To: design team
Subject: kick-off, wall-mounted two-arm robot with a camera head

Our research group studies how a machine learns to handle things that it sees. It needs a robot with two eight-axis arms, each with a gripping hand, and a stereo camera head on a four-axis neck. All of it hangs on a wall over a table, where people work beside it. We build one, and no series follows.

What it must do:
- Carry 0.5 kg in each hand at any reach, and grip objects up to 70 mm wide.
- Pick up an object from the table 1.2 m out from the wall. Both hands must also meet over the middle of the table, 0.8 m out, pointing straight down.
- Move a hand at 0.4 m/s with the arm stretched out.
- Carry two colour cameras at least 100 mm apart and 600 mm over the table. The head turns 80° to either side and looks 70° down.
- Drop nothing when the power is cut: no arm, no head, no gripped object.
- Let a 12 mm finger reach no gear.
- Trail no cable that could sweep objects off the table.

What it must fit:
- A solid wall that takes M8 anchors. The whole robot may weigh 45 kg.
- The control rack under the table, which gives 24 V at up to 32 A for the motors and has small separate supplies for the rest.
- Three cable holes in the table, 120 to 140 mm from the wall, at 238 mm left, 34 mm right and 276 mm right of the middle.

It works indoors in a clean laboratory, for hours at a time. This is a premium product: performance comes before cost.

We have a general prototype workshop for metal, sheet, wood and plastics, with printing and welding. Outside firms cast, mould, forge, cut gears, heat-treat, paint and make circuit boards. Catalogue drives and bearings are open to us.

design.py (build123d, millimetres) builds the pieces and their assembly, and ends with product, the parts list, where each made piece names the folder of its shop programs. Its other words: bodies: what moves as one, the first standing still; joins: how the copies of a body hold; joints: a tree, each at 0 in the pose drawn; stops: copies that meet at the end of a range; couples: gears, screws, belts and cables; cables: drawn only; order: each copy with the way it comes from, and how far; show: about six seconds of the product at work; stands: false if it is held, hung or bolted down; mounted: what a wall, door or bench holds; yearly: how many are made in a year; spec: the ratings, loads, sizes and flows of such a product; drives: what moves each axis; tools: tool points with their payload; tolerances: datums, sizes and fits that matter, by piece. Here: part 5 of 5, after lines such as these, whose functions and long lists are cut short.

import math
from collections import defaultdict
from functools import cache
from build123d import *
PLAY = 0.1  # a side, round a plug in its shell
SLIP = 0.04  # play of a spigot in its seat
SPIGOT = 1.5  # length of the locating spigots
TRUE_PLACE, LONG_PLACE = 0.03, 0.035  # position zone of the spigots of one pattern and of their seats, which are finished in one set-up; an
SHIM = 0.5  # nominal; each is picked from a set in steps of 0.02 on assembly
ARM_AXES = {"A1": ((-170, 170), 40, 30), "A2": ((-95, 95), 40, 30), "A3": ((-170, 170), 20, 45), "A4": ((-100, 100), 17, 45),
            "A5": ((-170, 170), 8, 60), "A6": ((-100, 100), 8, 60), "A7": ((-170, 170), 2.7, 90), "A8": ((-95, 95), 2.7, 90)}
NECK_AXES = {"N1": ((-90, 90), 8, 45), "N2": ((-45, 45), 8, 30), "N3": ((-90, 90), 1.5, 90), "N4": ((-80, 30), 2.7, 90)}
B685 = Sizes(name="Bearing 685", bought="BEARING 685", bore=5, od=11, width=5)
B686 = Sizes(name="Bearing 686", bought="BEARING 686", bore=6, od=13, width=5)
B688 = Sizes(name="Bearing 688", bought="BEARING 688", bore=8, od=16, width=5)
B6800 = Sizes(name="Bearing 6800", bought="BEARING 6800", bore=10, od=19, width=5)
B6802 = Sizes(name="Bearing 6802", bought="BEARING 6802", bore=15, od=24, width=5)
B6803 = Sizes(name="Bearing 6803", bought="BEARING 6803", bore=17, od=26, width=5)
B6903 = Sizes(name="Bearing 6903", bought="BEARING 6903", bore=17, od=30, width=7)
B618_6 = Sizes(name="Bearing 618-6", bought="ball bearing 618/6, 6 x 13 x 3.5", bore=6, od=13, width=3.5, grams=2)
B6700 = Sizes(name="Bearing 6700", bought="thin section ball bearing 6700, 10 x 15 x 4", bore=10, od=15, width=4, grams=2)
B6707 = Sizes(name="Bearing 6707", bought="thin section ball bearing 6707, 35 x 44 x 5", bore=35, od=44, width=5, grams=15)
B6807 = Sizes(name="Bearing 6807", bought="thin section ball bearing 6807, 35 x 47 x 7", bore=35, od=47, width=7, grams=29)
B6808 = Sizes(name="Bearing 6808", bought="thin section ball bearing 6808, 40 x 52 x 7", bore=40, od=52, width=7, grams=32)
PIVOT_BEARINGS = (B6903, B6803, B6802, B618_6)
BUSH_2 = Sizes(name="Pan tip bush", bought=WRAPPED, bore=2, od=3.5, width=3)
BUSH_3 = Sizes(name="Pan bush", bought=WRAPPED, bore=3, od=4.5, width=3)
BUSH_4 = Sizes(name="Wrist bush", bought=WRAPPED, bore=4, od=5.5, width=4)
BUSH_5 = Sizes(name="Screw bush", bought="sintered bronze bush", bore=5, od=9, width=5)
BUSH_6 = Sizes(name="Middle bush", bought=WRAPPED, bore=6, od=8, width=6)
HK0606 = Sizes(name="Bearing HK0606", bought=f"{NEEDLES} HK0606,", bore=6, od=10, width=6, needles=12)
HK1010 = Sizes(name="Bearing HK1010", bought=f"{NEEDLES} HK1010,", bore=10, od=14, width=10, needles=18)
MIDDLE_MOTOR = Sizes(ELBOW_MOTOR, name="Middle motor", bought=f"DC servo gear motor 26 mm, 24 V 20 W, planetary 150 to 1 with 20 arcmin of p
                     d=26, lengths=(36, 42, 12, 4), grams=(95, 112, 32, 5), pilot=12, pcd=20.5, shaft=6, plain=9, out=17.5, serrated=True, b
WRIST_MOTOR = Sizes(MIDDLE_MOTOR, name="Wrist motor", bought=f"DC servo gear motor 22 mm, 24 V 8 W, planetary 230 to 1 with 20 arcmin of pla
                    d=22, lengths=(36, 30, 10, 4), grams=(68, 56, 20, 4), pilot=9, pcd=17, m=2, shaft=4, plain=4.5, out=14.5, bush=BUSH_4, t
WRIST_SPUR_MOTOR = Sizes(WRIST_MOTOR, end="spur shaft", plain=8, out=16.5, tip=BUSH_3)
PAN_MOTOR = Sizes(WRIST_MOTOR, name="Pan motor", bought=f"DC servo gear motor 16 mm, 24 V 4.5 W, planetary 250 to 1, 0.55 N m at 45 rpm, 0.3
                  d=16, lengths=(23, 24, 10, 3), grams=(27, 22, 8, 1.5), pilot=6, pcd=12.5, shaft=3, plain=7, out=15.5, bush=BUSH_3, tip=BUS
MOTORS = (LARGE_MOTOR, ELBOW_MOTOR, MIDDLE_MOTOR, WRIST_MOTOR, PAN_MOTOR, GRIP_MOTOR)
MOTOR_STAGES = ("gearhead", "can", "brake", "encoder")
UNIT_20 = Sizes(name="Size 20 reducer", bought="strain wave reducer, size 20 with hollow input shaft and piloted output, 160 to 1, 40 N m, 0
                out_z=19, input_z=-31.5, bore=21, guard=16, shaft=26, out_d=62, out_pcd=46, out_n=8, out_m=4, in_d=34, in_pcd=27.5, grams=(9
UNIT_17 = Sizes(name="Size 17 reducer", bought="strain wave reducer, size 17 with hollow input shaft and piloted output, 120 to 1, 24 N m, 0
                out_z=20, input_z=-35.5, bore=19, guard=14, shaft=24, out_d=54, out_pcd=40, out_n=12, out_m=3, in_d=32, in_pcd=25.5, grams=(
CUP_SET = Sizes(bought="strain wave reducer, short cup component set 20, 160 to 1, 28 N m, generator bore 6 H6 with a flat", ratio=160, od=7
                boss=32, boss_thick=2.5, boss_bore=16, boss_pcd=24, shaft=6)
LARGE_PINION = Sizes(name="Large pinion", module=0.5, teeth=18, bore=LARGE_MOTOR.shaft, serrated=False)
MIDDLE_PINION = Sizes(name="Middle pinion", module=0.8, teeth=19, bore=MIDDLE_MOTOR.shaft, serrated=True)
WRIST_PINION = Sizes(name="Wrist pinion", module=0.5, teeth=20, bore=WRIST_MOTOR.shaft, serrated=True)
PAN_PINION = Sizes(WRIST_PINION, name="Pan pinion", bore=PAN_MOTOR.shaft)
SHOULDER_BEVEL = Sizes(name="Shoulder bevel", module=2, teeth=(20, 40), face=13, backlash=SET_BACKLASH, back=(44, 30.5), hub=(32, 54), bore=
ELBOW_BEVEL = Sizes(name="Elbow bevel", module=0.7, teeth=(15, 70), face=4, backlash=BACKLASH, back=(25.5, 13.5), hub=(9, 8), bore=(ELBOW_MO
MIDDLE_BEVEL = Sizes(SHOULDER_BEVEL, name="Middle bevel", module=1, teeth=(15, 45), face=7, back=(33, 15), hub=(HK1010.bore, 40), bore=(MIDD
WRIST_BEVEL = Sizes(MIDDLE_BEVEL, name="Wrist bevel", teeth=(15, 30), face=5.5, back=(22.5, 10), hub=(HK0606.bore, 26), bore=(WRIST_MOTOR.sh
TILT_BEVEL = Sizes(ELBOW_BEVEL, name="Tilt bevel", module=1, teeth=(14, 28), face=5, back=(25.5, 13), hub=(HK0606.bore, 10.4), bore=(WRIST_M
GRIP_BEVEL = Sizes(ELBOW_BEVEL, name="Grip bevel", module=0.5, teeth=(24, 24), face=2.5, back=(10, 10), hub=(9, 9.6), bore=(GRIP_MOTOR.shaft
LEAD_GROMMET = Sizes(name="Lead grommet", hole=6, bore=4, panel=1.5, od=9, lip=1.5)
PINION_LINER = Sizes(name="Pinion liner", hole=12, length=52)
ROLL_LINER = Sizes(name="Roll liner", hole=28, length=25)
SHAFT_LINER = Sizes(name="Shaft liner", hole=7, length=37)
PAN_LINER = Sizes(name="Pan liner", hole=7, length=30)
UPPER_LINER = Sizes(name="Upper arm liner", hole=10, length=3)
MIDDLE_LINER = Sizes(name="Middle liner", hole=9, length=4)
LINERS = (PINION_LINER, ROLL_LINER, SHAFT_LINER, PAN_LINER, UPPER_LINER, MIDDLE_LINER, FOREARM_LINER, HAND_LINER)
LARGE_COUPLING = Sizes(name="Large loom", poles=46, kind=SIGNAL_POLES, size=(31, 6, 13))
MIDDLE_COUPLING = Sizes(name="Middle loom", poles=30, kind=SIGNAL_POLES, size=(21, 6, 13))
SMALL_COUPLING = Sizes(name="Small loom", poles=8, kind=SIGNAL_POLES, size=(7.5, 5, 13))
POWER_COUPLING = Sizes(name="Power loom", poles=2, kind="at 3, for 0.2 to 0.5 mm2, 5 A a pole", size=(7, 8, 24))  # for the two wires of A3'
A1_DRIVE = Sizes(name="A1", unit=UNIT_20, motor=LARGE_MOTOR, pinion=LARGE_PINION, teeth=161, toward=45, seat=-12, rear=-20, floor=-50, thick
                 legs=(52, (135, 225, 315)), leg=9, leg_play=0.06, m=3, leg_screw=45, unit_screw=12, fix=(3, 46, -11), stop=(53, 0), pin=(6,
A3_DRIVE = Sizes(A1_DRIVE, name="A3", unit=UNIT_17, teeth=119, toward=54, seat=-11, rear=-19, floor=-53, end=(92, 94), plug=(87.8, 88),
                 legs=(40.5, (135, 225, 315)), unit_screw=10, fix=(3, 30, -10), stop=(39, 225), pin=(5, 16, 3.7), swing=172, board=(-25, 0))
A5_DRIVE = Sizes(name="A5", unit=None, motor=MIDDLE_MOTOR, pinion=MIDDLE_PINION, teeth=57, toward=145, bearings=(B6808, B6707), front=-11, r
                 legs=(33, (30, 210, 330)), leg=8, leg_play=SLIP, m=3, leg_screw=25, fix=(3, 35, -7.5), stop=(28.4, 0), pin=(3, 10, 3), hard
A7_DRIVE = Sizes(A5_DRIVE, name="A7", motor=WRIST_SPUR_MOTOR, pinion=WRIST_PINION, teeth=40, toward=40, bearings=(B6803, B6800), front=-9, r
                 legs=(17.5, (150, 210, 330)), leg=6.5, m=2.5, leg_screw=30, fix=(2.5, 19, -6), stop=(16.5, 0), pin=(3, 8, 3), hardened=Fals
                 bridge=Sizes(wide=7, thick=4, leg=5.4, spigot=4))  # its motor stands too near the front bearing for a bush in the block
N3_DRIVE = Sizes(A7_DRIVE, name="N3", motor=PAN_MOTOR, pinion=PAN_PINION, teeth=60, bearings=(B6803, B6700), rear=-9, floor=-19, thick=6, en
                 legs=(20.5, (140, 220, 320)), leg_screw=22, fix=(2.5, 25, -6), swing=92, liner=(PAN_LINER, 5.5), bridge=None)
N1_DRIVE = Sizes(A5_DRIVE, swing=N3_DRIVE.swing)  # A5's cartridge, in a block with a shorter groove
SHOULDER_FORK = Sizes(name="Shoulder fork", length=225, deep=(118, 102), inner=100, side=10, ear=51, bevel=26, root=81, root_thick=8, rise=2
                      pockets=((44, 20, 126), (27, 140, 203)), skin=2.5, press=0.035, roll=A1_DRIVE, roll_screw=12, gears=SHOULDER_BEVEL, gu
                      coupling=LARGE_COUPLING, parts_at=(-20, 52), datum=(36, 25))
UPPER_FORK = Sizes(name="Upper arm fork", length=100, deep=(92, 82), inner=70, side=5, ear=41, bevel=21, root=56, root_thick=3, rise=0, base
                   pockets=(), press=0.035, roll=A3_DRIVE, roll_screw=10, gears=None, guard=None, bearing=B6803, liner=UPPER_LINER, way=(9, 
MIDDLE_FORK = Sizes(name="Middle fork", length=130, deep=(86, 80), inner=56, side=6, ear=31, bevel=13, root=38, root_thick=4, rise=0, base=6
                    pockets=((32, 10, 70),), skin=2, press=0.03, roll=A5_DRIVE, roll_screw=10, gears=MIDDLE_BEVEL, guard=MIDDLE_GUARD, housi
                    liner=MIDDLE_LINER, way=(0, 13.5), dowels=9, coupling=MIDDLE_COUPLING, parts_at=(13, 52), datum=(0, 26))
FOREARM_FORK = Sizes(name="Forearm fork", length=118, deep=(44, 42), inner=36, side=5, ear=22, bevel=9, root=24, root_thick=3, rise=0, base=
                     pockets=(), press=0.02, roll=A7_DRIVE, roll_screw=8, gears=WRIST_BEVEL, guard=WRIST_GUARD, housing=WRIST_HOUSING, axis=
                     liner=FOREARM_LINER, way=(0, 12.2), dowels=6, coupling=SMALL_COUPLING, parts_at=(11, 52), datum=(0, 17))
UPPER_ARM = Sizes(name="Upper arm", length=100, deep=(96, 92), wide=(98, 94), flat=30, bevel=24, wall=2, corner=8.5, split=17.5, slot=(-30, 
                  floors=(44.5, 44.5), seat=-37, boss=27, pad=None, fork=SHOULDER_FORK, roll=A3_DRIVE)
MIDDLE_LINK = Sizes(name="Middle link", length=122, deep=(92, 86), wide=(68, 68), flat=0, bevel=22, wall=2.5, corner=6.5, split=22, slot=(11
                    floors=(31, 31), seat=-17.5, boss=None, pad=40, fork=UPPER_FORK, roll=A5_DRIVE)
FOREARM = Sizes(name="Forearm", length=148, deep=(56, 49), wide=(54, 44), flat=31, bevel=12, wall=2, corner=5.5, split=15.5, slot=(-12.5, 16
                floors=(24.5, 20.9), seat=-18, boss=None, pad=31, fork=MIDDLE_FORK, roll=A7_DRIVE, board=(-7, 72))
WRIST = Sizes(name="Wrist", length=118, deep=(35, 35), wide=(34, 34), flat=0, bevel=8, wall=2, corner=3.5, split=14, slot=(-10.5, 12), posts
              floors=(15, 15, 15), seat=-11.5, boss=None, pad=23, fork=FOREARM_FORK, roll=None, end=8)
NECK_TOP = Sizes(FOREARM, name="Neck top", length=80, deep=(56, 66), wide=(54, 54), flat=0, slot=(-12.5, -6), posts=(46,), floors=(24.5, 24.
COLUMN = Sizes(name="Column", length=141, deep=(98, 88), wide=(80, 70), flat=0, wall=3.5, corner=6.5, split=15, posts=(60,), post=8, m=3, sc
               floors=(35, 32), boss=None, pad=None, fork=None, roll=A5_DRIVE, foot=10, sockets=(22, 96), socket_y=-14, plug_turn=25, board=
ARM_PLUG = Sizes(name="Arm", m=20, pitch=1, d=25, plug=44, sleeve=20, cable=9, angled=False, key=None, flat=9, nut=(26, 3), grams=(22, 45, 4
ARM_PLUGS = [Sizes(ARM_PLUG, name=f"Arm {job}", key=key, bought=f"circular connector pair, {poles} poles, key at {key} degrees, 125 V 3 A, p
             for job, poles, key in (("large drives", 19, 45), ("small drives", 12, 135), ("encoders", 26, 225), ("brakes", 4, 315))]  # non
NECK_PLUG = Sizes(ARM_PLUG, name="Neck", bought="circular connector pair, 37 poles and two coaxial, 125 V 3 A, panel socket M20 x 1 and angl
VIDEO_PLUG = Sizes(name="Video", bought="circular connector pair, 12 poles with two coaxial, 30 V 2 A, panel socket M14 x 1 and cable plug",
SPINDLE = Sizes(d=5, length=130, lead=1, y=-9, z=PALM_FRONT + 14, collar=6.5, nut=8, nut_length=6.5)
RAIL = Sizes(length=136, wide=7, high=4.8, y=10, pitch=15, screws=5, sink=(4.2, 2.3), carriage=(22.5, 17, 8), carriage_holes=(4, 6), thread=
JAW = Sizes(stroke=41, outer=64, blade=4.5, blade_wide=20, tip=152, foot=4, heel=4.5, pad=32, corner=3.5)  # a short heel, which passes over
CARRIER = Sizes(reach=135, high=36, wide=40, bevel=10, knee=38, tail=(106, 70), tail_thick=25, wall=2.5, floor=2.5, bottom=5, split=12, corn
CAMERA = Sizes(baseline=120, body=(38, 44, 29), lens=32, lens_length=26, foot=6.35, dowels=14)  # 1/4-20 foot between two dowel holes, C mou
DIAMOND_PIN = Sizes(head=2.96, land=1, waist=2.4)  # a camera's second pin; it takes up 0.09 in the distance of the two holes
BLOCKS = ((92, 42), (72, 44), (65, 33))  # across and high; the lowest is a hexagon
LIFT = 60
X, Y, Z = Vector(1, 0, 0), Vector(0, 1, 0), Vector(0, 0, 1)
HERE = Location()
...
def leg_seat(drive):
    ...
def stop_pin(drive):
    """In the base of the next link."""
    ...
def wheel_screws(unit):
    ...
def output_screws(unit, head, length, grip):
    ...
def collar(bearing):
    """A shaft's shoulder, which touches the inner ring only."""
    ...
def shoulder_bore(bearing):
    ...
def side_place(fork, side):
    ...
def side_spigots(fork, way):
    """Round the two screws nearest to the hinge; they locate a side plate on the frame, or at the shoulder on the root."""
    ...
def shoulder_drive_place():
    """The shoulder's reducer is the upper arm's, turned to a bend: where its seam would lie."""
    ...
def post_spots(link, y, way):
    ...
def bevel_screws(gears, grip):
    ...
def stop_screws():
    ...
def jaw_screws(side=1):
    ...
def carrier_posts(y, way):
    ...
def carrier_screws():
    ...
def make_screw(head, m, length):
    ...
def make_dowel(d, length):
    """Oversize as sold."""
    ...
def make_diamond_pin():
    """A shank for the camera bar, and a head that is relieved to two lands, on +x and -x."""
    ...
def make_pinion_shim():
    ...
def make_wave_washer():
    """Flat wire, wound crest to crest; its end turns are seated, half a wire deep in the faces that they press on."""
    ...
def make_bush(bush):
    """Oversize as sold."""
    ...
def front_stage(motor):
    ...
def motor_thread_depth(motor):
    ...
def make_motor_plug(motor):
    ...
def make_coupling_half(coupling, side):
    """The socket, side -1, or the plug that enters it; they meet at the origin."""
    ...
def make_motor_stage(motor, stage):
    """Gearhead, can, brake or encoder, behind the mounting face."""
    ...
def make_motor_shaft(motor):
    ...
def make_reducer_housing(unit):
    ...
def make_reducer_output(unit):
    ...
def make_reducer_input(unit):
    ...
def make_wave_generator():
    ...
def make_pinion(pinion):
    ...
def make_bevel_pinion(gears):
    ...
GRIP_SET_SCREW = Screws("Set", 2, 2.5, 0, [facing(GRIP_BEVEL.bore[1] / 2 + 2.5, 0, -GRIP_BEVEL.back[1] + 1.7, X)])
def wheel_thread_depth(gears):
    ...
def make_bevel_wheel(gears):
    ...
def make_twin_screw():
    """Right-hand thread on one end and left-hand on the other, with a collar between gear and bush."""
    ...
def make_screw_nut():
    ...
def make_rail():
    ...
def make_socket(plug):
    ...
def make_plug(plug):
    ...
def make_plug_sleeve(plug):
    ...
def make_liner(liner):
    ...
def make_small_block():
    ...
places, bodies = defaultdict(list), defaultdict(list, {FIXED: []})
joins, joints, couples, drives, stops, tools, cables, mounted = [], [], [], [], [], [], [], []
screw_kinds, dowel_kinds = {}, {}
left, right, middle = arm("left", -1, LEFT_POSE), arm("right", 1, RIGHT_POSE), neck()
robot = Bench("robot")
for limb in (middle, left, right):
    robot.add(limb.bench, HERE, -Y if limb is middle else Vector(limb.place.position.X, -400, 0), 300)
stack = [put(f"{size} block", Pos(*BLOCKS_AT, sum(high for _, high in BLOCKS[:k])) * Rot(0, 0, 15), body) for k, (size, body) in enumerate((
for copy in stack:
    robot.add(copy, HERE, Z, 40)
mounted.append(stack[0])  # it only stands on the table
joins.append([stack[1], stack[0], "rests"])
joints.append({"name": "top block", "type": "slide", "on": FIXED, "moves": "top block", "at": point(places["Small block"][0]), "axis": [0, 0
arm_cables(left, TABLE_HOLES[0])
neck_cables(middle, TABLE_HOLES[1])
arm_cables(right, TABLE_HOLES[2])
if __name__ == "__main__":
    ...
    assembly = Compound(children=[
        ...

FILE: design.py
        *[at * make_liner(MIDDLE_LINER) for at in places["Middle liner"]],  # Middle liner
        *[at * make_coupling_half(MIDDLE_COUPLING, 1) for at in places["Middle loom plug"]],  # Middle loom plug
        *[at * make_coupling_half(MIDDLE_COUPLING, -1) for at in places["Middle loom socket"]],  # Middle loom socket
        *[at * make_motor_stage(MIDDLE_MOTOR, 2) for at in places["Middle motor brake"]],  # Middle motor brake
        *[at * make_motor_stage(MIDDLE_MOTOR, 1) for at in places["Middle motor can"]],  # Middle motor can
        *[at * make_motor_stage(MIDDLE_MOTOR, 3) for at in places["Middle motor encoder"]],  # Middle motor encoder
        *[at * make_motor_stage(MIDDLE_MOTOR, 0) for at in places["Middle motor gearhead"]],  # Middle motor gearhead
        *[at * make_motor_plug(MIDDLE_MOTOR) for at in places["Middle motor plug"]],  # Middle motor plug
        *[at * make_motor_shaft(MIDDLE_MOTOR) for at in places["Middle motor shaft"]],  # Middle motor shaft
        *[at * make_pinion(MIDDLE_PINION) for at in places["Middle pinion"]],  # Middle pinion
        *[at * make_plug(NECK_PLUG) for at in places["Neck plug"]],  # Neck plug
        *[at * make_plug_sleeve(NECK_PLUG) for at in places["Neck plug sleeve"]],  # Neck plug sleeve
        *[at * make_socket(NECK_PLUG) for at in places["Neck socket"]],  # Neck socket
        *[at * make_bush(BUSH_3) for at in places["Pan bush"]],  # Pan bush
        *[at * make_liner(PAN_LINER) for at in places["Pan liner"]],  # Pan liner
        *[at * make_motor_stage(PAN_MOTOR, 2) for at in places["Pan motor brake"]],  # Pan motor brake
        *[at * make_motor_stage(PAN_MOTOR, 1) for at in places["Pan motor can"]],  # Pan motor can
        *[at * make_motor_stage(PAN_MOTOR, 3) for at in places["Pan motor encoder"]],  # Pan motor encoder
        *[at * make_motor_stage(PAN_MOTOR, 0) for at in places["Pan motor gearhead"]],  # Pan motor gearhead
        *[at * make_motor_plug(PAN_MOTOR) for at in places["Pan motor plug"]],  # Pan motor plug
        *[at * make_motor_shaft(PAN_MOTOR) for at in places["Pan motor shaft"]],  # Pan motor shaft
        *[at * make_pinion(PAN_PINION) for at in places["Pan pinion"]],  # Pan pinion
        *[at * make_bush(BUSH_2) for at in places["Pan tip bush"]],  # Pan tip bush
        *[at * make_liner(PINION_LINER) for at in places["Pinion liner"]],  # Pinion liner
        *[at * make_pinion_shim() for at in places["Pinion shim"]],  # Pinion shim
        *[at * make_coupling_half(POWER_COUPLING, 1) for at in places["Power loom plug"]],  # Power loom plug
        *[at * make_coupling_half(POWER_COUPLING, -1) for at in places["Power loom socket"]],  # Power loom socket
        *[at * make_rail() for at in places["Rail"]],  # Rail
        *[at * make_liner(ROLL_LINER) for at in places["Roll liner"]],  # Roll liner
        *[at * make_bush(BUSH_5) for at in places["Screw bush"]],  # Screw bush
        *[at * make_screw_nut() for at in places["Screw nut"]],  # Screw nut
        *[at * make_liner(SHAFT_LINER) for at in places["Shaft liner"]],  # Shaft liner
        *[at * make_bevel_pinion(SHOULDER_BEVEL) for at in places["Shoulder bevel pinion"]],  # Shoulder bevel pinion
        *[at * make_bevel_wheel(SHOULDER_BEVEL) for at in places["Shoulder bevel wheel"]],  # Shoulder bevel wheel
        *[at * make_reducer_housing(UNIT_17) for at in places["Size 17 reducer housing"]],  # Size 17 reducer housing
        *[at * make_reducer_input(UNIT_17) for at in places["Size 17 reducer input"]],  # Size 17 reducer input
        *[at * make_reducer_output(UNIT_17) for at in places["Size 17 reducer output"]],  # Size 17 reducer output
        *[at * make_reducer_housing(UNIT_20) for at in places["Size 20 reducer housing"]],  # Size 20 reducer housing
        *[at * make_reducer_input(UNIT_20) for at in places["Size 20 reducer input"]],  # Size 20 reducer input
        *[at * make_reducer_output(UNIT_20) for at in places["Size 20 reducer output"]],  # Size 20 reducer output
        *[at * make_small_block() for at in places["Small block"]],  # Small block
        *[at * make_coupling_half(SMALL_COUPLING, 1) for at in places["Small loom plug"]],  # Small loom plug
        *[at * make_coupling_half(SMALL_COUPLING, -1) for at in places["Small loom socket"]],  # Small loom socket
        *[at * make_bevel_pinion(TILT_BEVEL) for at in places["Tilt bevel pinion"]],  # Tilt bevel pinion
        *[at * make_bevel_wheel(TILT_BEVEL) for at in places["Tilt bevel wheel"]],  # Tilt bevel wheel
        *[at * make_twin_screw() for at in places["Twin screw"]],  # Twin screw
        *[at * make_liner(UPPER_LINER) for at in places["Upper arm liner"]],  # Upper arm liner
        *[at * make_plug(VIDEO_PLUG) for at in places["Video plug"]],  # Video plug
        *[at * make_plug_sleeve(VIDEO_PLUG) for at in places["Video plug sleeve"]],  # Video plug sleeve
        *[at * make_socket(VIDEO_PLUG) for at in places["Video socket"]],  # Video socket
        *[at * make_wave_generator() for at in places["Wave generator"]],  # Wave generator
        *[at * make_wave_washer() for at in places["Wave washer"]],  # Wave washer
        *[at * make_bevel_pinion(WRIST_BEVEL) for at in places["Wrist bevel pinion"]],  # Wrist bevel pinion
        *[at * make_bevel_wheel(WRIST_BEVEL) for at in places["Wrist bevel wheel"]],  # Wrist bevel wheel
        *[at * make_bush(BUSH_4) for at in places["Wrist bush"]],  # Wrist bush
        *[at * make_motor_stage(WRIST_MOTOR, 2) for at in places["Wrist motor brake"]],  # Wrist motor brake
        *[at * make_motor_stage(WRIST_MOTOR, 1) for at in places["Wrist motor can"]],  # Wrist motor can
        *[at * make_motor_stage(WRIST_MOTOR, 3) for at in places["Wrist motor encoder"]],  # Wrist motor encoder
        *[at * make_motor_stage(WRIST_MOTOR, 0) for at in places["Wrist motor gearhead"]],  # Wrist motor gearhead
        *[at * make_motor_plug(WRIST_MOTOR) for at in places["Wrist motor plug"]],  # Wrist motor plug
        *[at * make_motor_shaft(WRIST_MOTOR) for at in places["Wrist motor shaft"]],  # Wrist motor shaft
        *[at * make_motor_shaft(WRIST_SPUR_MOTOR) for at in places["Wrist motor spur shaft"]],  # Wrist motor spur shaft
        *[at * make_pinion(WRIST_PINION) for at in places["Wrist pinion"]],  # Wrist pinion
        *[at * make_screw("Cap", 2.5, 22) for at in places["Cap screw M2.5x22"]],  # Cap screw M2.5x22
        *[at * make_screw("Cap", 2.5, 30) for at in places["Cap screw M2.5x30"]],  # Cap screw M2.5x30
        *[at * make_screw("Cap", 2.5, 8) for at in places["Cap screw M2.5x8"]],  # Cap screw M2.5x8
        *[at * make_screw("Cap", 2, 4) for at in places["Cap screw M2x4"]],  # Cap screw M2x4
        *[at * make_screw("Cap", 2, 6) for at in places["Cap screw M2x6"]],  # Cap screw M2x6
        *[at * make_screw("Cap", 3, 10) for at in places["Cap screw M3x10"]],  # Cap screw M3x10
        *[at * make_screw("Cap", 3, 12) for at in places["Cap screw M3x12"]],  # Cap screw M3x12
        *[at * make_screw("Cap", 3, 25) for at in places["Cap screw M3x25"]],  # Cap screw M3x25
        *[at * make_screw("Cap", 3, 45) for at in places["Cap screw M3x45"]],  # Cap screw M3x45
        *[at * make_screw("Cap", 3, 6) for at in places["Cap screw M3x6"]],  # Cap screw M3x6
        *[at * make_screw("Cap", 4, 12) for at in places["Cap screw M4x12"]],  # Cap screw M4x12
        *[at * make_screw("Cap", 6, 16) for at in places["Cap screw M6x16"]],  # Cap screw M6x16
        *[at * make_screw("Cap", 8, 20) for at in places["Cap screw M8x20"]],  # Cap screw M8x20
        *[at * make_screw("Cap", 8, 40) for at in places["Cap screw M8x40"]],  # Cap screw M8x40
        *[at * make_screw("Cap", 8, 50) for at in places["Cap screw M8x50"]],  # Cap screw M8x50
        *[at * make_diamond_pin() for at in places["Diamond pin"]],  # Diamond pin
        *[at * make_dowel(3, 10) for at in places["Dowel 3x10"]],  # Dowel 3x10
        *[at * make_dowel(3, 24) for at in places["Dowel 3x24"]],  # Dowel 3x24
        *[at * make_dowel(3, 6) for at in places["Dowel 3x6"]],  # Dowel 3x6
        *[at * make_dowel(3, 8) for at in places["Dowel 3x8"]],  # Dowel 3x8
        *[at * make_dowel(5, 16) for at in places["Dowel 5x16"]],  # Dowel 5x16
        *[at * make_dowel(6, 20) for at in places["Dowel 6x20"]],  # Dowel 6x20
        *[at * make_screw("Set", 2, 2.5) for at in places["Set screw M2x2.5"]],  # Set screw M2x2.5
        *[at * make_screw("Sunk", 2.5, 12) for at in places["Sunk screw M2.5x12"]],  # Sunk screw M2.5x12
        *[at * make_screw("Sunk", 2.5, 14) for at in places["Sunk screw M2.5x14"]],  # Sunk screw M2.5x14
        *[at * make_screw("Sunk", 2.5, 20) for at in places["Sunk screw M2.5x20"]],  # Sunk screw M2.5x20
        *[at * make_screw("Sunk", 2.5, 8) for at in places["Sunk screw M2.5x8"]],  # Sunk screw M2.5x8
        *[at * make_screw("Sunk", 2, 10) for at in places["Sunk screw M2x10"]],  # Sunk screw M2x10
        *[at * make_screw("Sunk", 2, 25) for at in places["Sunk screw M2x25"]],  # Sunk screw M2x25
        *[at * make_screw("Sunk", 2, 5) for at in places["Sunk screw M2x5"]],  # Sunk screw M2x5
        *[at * make_screw("Sunk", 2, 6) for at in places["Sunk screw M2x6"]],  # Sunk screw M2x6
        *[at * make_screw("Sunk", 2, 8) for at in places["Sunk screw M2x8"]],  # Sunk screw M2x8
        *[at * make_screw("Sunk", 3, 10) for at in places["Sunk screw M3x10"]],  # Sunk screw M3x10
        *[at * make_screw("Sunk", 3, 12) for at in places["Sunk screw M3x12"]],  # Sunk screw M3x12
        *[at * make_screw("Sunk", 3, 14) for at in places["Sunk screw M3x14"]],  # Sunk screw M3x14
        *[at * make_screw("Sunk", 3, 16) for at in places["Sunk screw M3x16"]],  # Sunk screw M3x16
        *[at * make_screw("Sunk", 3, 20) for at in places["Sunk screw M3x20"]],  # Sunk screw M3x20
        *[at * make_screw("Sunk", 3, 30) for at in places["Sunk screw M3x30"]],  # Sunk screw M3x30
        *[at * make_screw("Sunk", 3, 40) for at in places["Sunk screw M3x40"]],  # Sunk screw M3x40
        *[at * make_screw("Sunk", 3, 6) for at in places["Sunk screw M3x6"]],  # Sunk screw M3x6
        *[at * make_screw("Sunk", 3, 8) for at in places["Sunk screw M3x8"]],  # Sunk screw M3x8
        *[at * make_screw("Sunk", 4, 12) for at in places["Sunk screw M4x12"]],  # Sunk screw M4x12
        *[at * make_screw("Sunk", 4, 20) for at in places["Sunk screw M4x20"]],  # Sunk screw M4x20
        *[at * make_screw("Sunk", 5, 20) for at in places["Sunk screw M5x20"]],  # Sunk screw M5x20
        *[at * make_screw("Sunk", 5, 25) for at in places["Sunk screw M5x25"]],  # Sunk screw M5x25
        *[at * make_screw("Sunk", 6, 20) for at in places["Sunk screw M6x20"]],  # Sunk screw M6x20
    ])


# ---------------------------------------------------------------- Product

PAINT, ALUMINIUM, STEEL = "#74787c paint", "aluminium 6061-T6", "alloy steel 42CrMo4"


def made(name):
    """Outer pieces are painted; inner ones stay bare aluminium or oiled steel."""
    material, finish = ALUMINIUM, PAINT
    if name.endswith(("gear shaft", "input wheel", "Pinion flange", "Elbow hub", "input shaft", "Tilt shaft", "pivot", "wheel ring", "Stop dog")):
        material, finish = STEEL, "blackened steel" if name == "Middle fork pivot" else "grey steel"
    elif name.endswith(("motor carrier", "Elbow cover", "Tilt bracket", "Screw block", "Wrist flange", "pinion housing", "bearing ring", "bridge")):
        finish = "aluminium"
    elif name.endswith(("jaw", "cap")):
        finish = "dark grey paint"
    elif name.endswith("guard"):
        material, finish = "PA12", "dark grey plastic"
    material, finish = {"Finger pad": ("rubber NBR", "black rubber"), "Line driver board": ("FR4", "green plastic")}.get(name, (material, finish))
    return {"folder": name.lower().replace(" ", "_"), "material": material, "finish": finish}


def bought(what, finish, grams=None, material="steel", **more):
    return {"bought": what, "finish": finish, "material": material, **({"grams": grams} if grams else {}), **more}


def bore_name(d, serrated):
    return f"serrated bore {d}, wire-cut to match its motor's shaft" if serrated else f"D bore {d}"


catalogue = {name: {"bought": f"{dict(Cap='ISO4762', Sunk='ISO10642', Set='ISO4026')[s.head]} M{s.m}x{s.length}", "finish": "blackened steel" if s.head == "Cap" else "grey zinc steel"} for name, s in screw_kinds.items()}
catalogue.update({name: {"bought": f"ISO2338 {pins.d}x{pins.length}"} for name, pins in dowel_kinds.items()})
for pins in map(stop_pin, (A1_DRIVE, A3_DRIVE, A5_DRIVE)):
    catalogue[pins.name] = bought(f"hardened dowel pin {pins.d} m6 x {pins.length}, steel, ISO 8734", "ground steel", material="hardened steel, 60 HRC")
for b in (B685, B686, B688, B6800, B6802, B6803, B6903):
    catalogue.update({f"{b.name} {ring} ring": {"bought": b.bought} for ring in ("outer", "inner")})
for b in (B618_6, B6700, B6707, B6807, B6808):
    catalogue.update({f"{b.name} {ring} ring": bought(b.bought, "ground steel", round(share * b.grams, 1), "bearing steel") for ring, share in (("outer", 0.65), ("inner", 0.35))})
for b in (B6700, B6707, B6800):
    catalogue[f"{b.name} shim"] = bought(f"steel shim ring {shoulder_bore(b)} x {b.od - 2 * PLAY:g} x {SHIM}, picked for 0.02 of end float", "bright steel")
for b in PIVOT_BEARINGS:
    catalogue[f"{b.name} pivot shim"] = bought(f"steel shim ring {b.bore} x {collar(b):g} x {SHIM}, picked from a set in steps of 0.02", "bright steel")
for b in (BUSH_2, BUSH_3, BUSH_4, BUSH_5, BUSH_6, HK0606, HK1010):
    finish, material = ("bronze", "sintered bronze") if b is BUSH_5 else ("bright steel", "steel")
    catalogue.update({b.name + part: bought(f"{b.bought} {b.bore} x {b.od} x {b.width}", finish, material=material) for part in ("", " cup", " needles")})
g = LEAD_GROMMET
catalogue[g.name] = bought(f"rubber grommet for a {g.hole} mm hole, {g.hole} x {g.bore}, {g.panel} mm panel", "black rubber", material="rubber", flexible=True)
for t in LINERS:
    catalogue[t.name] = bought(f"nylon tube {t.hole} x 1, cut to length", "white plastic", material="PA6")
for m in MOTORS:
    for k, (stage, finish) in enumerate(zip(MOTOR_STAGES, ("steel", "black steel", "zinc steel", "black plastic"))):
        catalogue[f"{m.name} {stage}"] = bought(m.bought, finish, m.grams[k], **({"threads": motor_screws(m, 0).threads(motor_thread_depth(m))} if k == front_stage(m) else {}))
    catalogue[f"{m.name} shaft"] = catalogue[f"{m.name} spur shaft"] = bought(m.bought, "bright steel")
    catalogue[f"{m.name} plug"] = bought(m.bought, "white plastic", material="PA6")
for c in (LARGE_COUPLING, MIDDLE_COUPLING, SMALL_COUPLING, POWER_COUPLING):
    catalogue[f"{c.name} socket"] = catalogue[f"{c.name} plug"] = bought(f"keyed wire-to-wire connector pair, {c.poles} crimped poles {c.kind}", "white plastic", material="PA6")
for u in (UNIT_20, UNIT_17):
    catalogue[f"{u.name} housing"] = bought(u.bought, "grey steel", u.grams[0], "alloy steel")
    catalogue[f"{u.name} output"] = bought(u.bought, "bright steel", u.grams[1], "bearing steel", threads=output_screws(u, "Cap", 0, 0).threads(1.5 * u.out_m))
    catalogue[f"{u.name} input"] = bought(u.bought, "bright steel", u.grams[2], "alloy steel", threads=wheel_screws(u).threads(4.5))
for d in (A1_DRIVE, A3_DRIVE):
    catalogue[f"{d.name} loom guard"] = bought(f"nylon tube {d.unit.guard} x 1, cut to length", "white plastic", material="PA6")
for p in (LARGE_PINION, MIDDLE_PINION, WRIST_PINION, PAN_PINION):
    catalogue[p.name] = bought(f"hardened spur gear, module {p.module}, {p.teeth} teeth, {bore_name(p.bore, p.serrated)}", "blackened steel")
for g in (SHOULDER_BEVEL, ELBOW_BEVEL, MIDDLE_BEVEL, WRIST_BEVEL, TILT_BEVEL, GRIP_BEVEL):
    for k, part in enumerate(("pinion", "wheel")):
        bore = f"bore {g.bore[k]} H7, {g.n} holes M{g.m} on {g.pcd} in its back" if k and g.n else f"bore {g.bore[k]} H7, set screw M2" if k and g is GRIP_BEVEL else bore_name(g.bore[k], g.serrated and not k)
        catalogue[f"{g.name} {part}"] = bought(f"straight bevel gear, module {g.module}, {g.teeth[k]} teeth, face {g.face}, mounting distance {g.back[k]}, hub {g.hub[k]}, {bore}, machined and then hardened and ground by the gear maker", "steel")
    if g.n:
        catalogue[f"{g.name} wheel"]["threads"] = bevel_screws(g, 0).threads(wheel_thread_depth(g))
catalogue["Grip bevel wheel"]["threads"] = GRIP_SET_SCREW.threads(2.5)
for p in (*ARM_PLUGS, NECK_PLUG, VIDEO_PLUG):
    catalogue[f"{p.name} socket"] = bought(p.bought, "nickel", p.grams[0], "brass", threads=[thread(HERE, p.m, p.pitch, 9, True)])
    catalogue[f"{p.name} plug"] = bought(p.bought, "black plastic", p.grams[1], "PA6")
    catalogue[f"{p.name} plug sleeve"] = bought(p.bought, "light grey plastic", p.grams[2], "PVC")
TWIN_SCREW = f"miniature lead screw {SPINDLE.d} x {SPINDLE.lead}, right and left hand, with two bronze nuts"
GUIDE = f"profile rail miniature 7, {RAIL.length} long, drilled to order and tapped for end stops, with two standard carriages of 2.8 N m in pitch"
VIDEO_CAMERA = "colour CCD camera 12 V 2 W with 8 mm C-mount lens"
catalogue.update({
    "Circular spline": bought(CUP_SET.bought, "grey steel", 80, "cast iron"),
    "Flexspline": bought(CUP_SET.bought, "bright steel", 25, "alloy steel"),
    "Wave generator": bought(CUP_SET.bought, "bright steel", 50, "bearing steel"),
    "Wave washer": bought("wave washer for an 11 mm bearing, 9 x 10.8 x 0.3, five turns of 3.5 waves, crest to crest, 4 free, 48 N at 3", "blackened steel", material="spring steel", flexible=True),
    "Twin screw": bought(TWIN_SCREW, "stainless steel", material="stainless steel"),
    "Screw nut": bought(TWIN_SCREW, "bronze", material="bronze"),
    "Rail": bought(GUIDE, "grey steel", 30, threads=stop_screws().threads(RAIL.high)),
    "Carriage": bought(GUIDE, "steel", 10, threads=jaw_screws(0).threads(RAIL.thread)),
    "Cable tie": bought("nylon cable tie, 2.5 wide, drawn tight round a 3 mm lead", "black plastic", material="PA6"),
    "Hole plug": bought("hole plug 20 mm, flat head 24, panel 0.8 to 3.2", "#74787c plastic", material="PA6"),
    "Arm plug sleeve": bought("bend relief sleeve for a 9 mm cable", "light grey plastic", ARM_PLUG.grams[2], "PVC"),
    "Arm socket nut": bought("slotted ring nut M20 x 1, 26 across, 3 thick", "nickel", material="brass", threads=[thread(Pos(0, 0, ARM_PLUG.nut[1]), ARM_PLUG.m, ARM_PLUG.pitch, ARM_PLUG.nut[1])]),
    "Pinion shim": bought(f"shim ring DIN 988, 20 x 28 x {SHIM}", "bright steel"),
    "Board spacer": bought("aluminium round spacer M3 x 5, plain, outside 6", "aluminium", material="aluminium"),
    "Camera": bought(VIDEO_CAMERA, "black paint", 70, "aluminium", threads=[thread(facing(0, 0, 0, -Z), CAMERA.foot, 1.27, 7)]),
    "Lens": bought(VIDEO_CAMERA, "black plastic", 45, "aluminium"),
    "Large block": bought("painted stacking block, hexagon 92 x 42", "#3c3c3e paint", material="beech", prop=True),
    "Middle block": bought("painted stacking block, round 72 x 44", "#1e1e20 paint", material="beech", prop=True),
    "Small block": bought("painted stacking block, round 65 x 33", "#505254 paint", material="beech", prop=True),
    "Diamond pin": bought(f"diamond locating pin, shank 3 m6 x 3, head {DIAMOND_PIN.head} x 3", "ground steel", material="hardened steel, 60 HRC"),
    "Camera screw": bought("button head socket screw 1/4-20 x 9", "blackened steel", threads=[thread(HERE, CAMERA.foot, 1.27, 9, True)]),
})


def stance(limb, table, angles):
    return {f"{limb} {axis}".strip(): angle for axis, angle in zip(table, angles)}

OVER = stance("right", ARM_AXES, (-12, 45, 18, -38, 46, 55, -10, 36))
AT_BLOCK = stance("right", ARM_AXES, (-5.5, 39.7, 20.2, -32.7, 47.4, 52.4, -10.8, 24.9))
LIFTED = stance("right", ARM_AXES, (-9.2, 42.7, 19.1, -35.6, 46.9, 54.7, -10.5, 30.5))
HALF_OPEN, REACHING = stance("left", ARM_AXES, (-25, 10, -20, -25, 15, -45, -30, 20)), stance("left", ARM_AXES, (-55, 20, -25, -45, 25, -75, -80, 40))
show = [
    {"move": {**OVER, **HALF_OPEN, **stance("", NECK_AXES, (8, -8, 7, -12)), "left grip": 22}, "seconds": 1.5},
    {"move": {**AT_BLOCK, "N4": -20, "left grip": 30}, "seconds": 0.6},
    {"move": {"right grip": JAW.stroke - BLOCKS[2][0] / 2}, "seconds": 0.6},
    {"move": {**LIFTED, **REACHING, "top block": LIFT, "N4": -14}, "seconds": 1},
    {"move": {**AT_BLOCK, **HALF_OPEN, "top block": 0, "N4": -20}, "seconds": 1},
    {"move": {"right grip": 0, "left grip": 22}, "seconds": 0.6},
    {"move": {**OVER, "N1": -10, "N3": -20, "N4": 15}, "seconds": 0.6},
    {"move": dict.fromkeys([*OVER, *HALF_OPEN, *NECK_AXES, "left grip"], 0), "seconds": 1.5},
]


def hold_places(piece, spots, d, zone=TRUE_PLACE):
    """A pattern of spigots or seats, each named by its diameter and a point on its axis."""
    features = tolerances.setdefault(piece, {"features": []})["features"]
    features += [{"at": point(spot, 0, 0, SPIGOT / 2), "d": round(d, 2), "position": zone} for spot in spots]


# Each of these pairs is aligned, screwed up, drilled and reamed for its two dowels, and marked; it stays a pair.
tolerances = {"together": [["Middle fork root", "Middle fork frame"], ["Forearm fork root", "Forearm fork frame"], ["Tilt bracket", "Head carrier shell"], ["Wrist flange", "Wrist shell"], ["Wrist flange", "Palm"]]}
for half, play in (("lid", 0), ("shell", SLIP)):
    for link in (UPPER_ARM, MIDDLE_LINK, FOREARM, WRIST, NECK_TOP, COLUMN):
        hold_places(f"{link.name} {half}", post_spots(link, link.split, -Y), spigot_round(link.m) + play)
    hold_places(f"Head carrier {half}", carrier_posts(CARRIER.split, -Y), spigot_round(carrier_screws().m) + play, LONG_PLACE)
for roll in (A1_DRIVE, A3_DRIVE, A5_DRIVE, A7_DRIVE, N3_DRIVE):
    hold_places(f"{roll.name} motor carrier", leg_ends(roll, Z), leg_seat(roll) - roll.leg_play)
    hold_places(f"{roll.name} end block", leg_ends(roll, Z), leg_seat(roll))
hold_places("N1 end block", leg_ends(N1_DRIVE, Z), leg_seat(N1_DRIVE))
hold_places("Shoulder fork root", [shoulder_drive_place() * spot for spot in leg_ends(A3_DRIVE, Z)], leg_seat(A3_DRIVE), LONG_PLACE)
for fork in (SHOULDER_FORK, UPPER_FORK, MIDDLE_FORK, FOREARM_FORK):
    hold_places(f"{fork.name} side", side_spigots(fork, -Z), spigot_round(fork.m))
    host, zone = ("root", LONG_PLACE) if fork is SHOULDER_FORK else ("frame", TRUE_PLACE)
    hold_places(f"{fork.name} {host}", [side_place(fork, side) * spot for side in SIDES for spot in side_spigots(fork, -Z)], spigot_round(fork.m) + SLIP, zone)
hold_places("Upper arm fork driven side", side_spigots(UPPER_FORK, -Z), spigot_round(UPPER_FORK.m))

product = {
    "name": "Dual-arm hand-eye robot",
    "yearly": 1,
    "pieces": {name: catalogue.get(name) or made(name) for name in places},
    "bodies": bodies,
    "joins": joins,
    "joints": joints,
    "stops": stops,
    "couples": couples,
    "drives": drives,
    "tools": tools,
    "tolerances": tolerances,
    # Supplies. The control rack stands under the table and is left out; the cables end at the table's holes.
    # The rack holds the mains parts and the fuses, and a core of each cable bonds its limb's metal to earth.
    #   drives   24 V 32 A    22 four-quadrant servo amplifiers, each fused, and limited to its axis's peak torque; all at rated current draw 30 A
    #   brakes   24 V 3 A     20 spring brakes, those of each limb on one relay output of the rack; without current they hold
    #   logic    9 V 2 A      seven line driver boards of 0.2 A at most, each with a switching 5 V regulator for up to four encoders
    #   backup   3.6 V 5 mA   a lithium battery in the rack keeps the encoders' count of turns while the power is off
    #   video    12 V 0.5 A   both cameras
    # The two-channel stop button on the rack opens the contactors of the drive and brake rails, which short the motors.
    # Only the grips have no brake; the grip screw locks itself.
    # Every encoder is absolute, so no axis searches for a home. It is zeroed when built and after its plug was pulled, and until then its axis only creeps, at a tenth of its speed:
    # a roll against its stop, a bend on a 3 mm setting pin through ear and tongue, the camera bar with its top parallel to the carrier's, a grip at its open stop.
    # Each arm has four cables with differently keyed plugs, 3 A a pole: large drives (A1 to A4, two poles a wire), small drives, encoders, brakes and earth.
    # All four feed the trunk, which runs through the hollow shafts and sheds one lead to each motor, with its brake and encoder.
    #   A1, A2, A3   large motor, 3 A, peak 4.1      branches in the pillar, the shoulder fork and the upper arm; A3's pair has a coupling of its own
    #   A4           elbow motor, 1.3 A, peak 2      branch in the middle link
    #   A5, A6       middle motor, 1 A, peak 1.8     branches in the middle link and its fork
    #   A7, A8       wrist motor, 0.45 A, peak 0.8   branches in the forearm and its fork
    #   grip         grip motor, 0.3 A, peak 0.5     the trunk's end, through the hand's liner to the motor's own plug
    #   The encoder of A1 goes to the pillar's board, those of A2 to A5 to the shoulder's, and those of A6 to A8 and the grip to the forearm's; their five wires are twisted and screened.
    #   The boards share 9 V, battery and one RS-422 clock pair, and each encoder has an RS-422 data pair to the rack, whose SSI inputs check every word.
    # The neck has one cable of 37 poles and two coaxial lines, to the column's lower socket.
    #   N1, N2       middle motor                    branches in the column and the fork
    #   N3, N4       pan motor and wrist motor       branch in the neck top, and the trunk's end; all four encoders go to the column's board
    #   cameras      video and 12 V                  by the outer cable from the column's upper socket to the carrier's tail, and to the rack's two frame grabbers
    "cables": cables,
    "order": robot.steps,
    "show": show,
    "stands": False,
    "mounted": mounted,
    "spec": {"grams": 34000, "volts": 24},
}
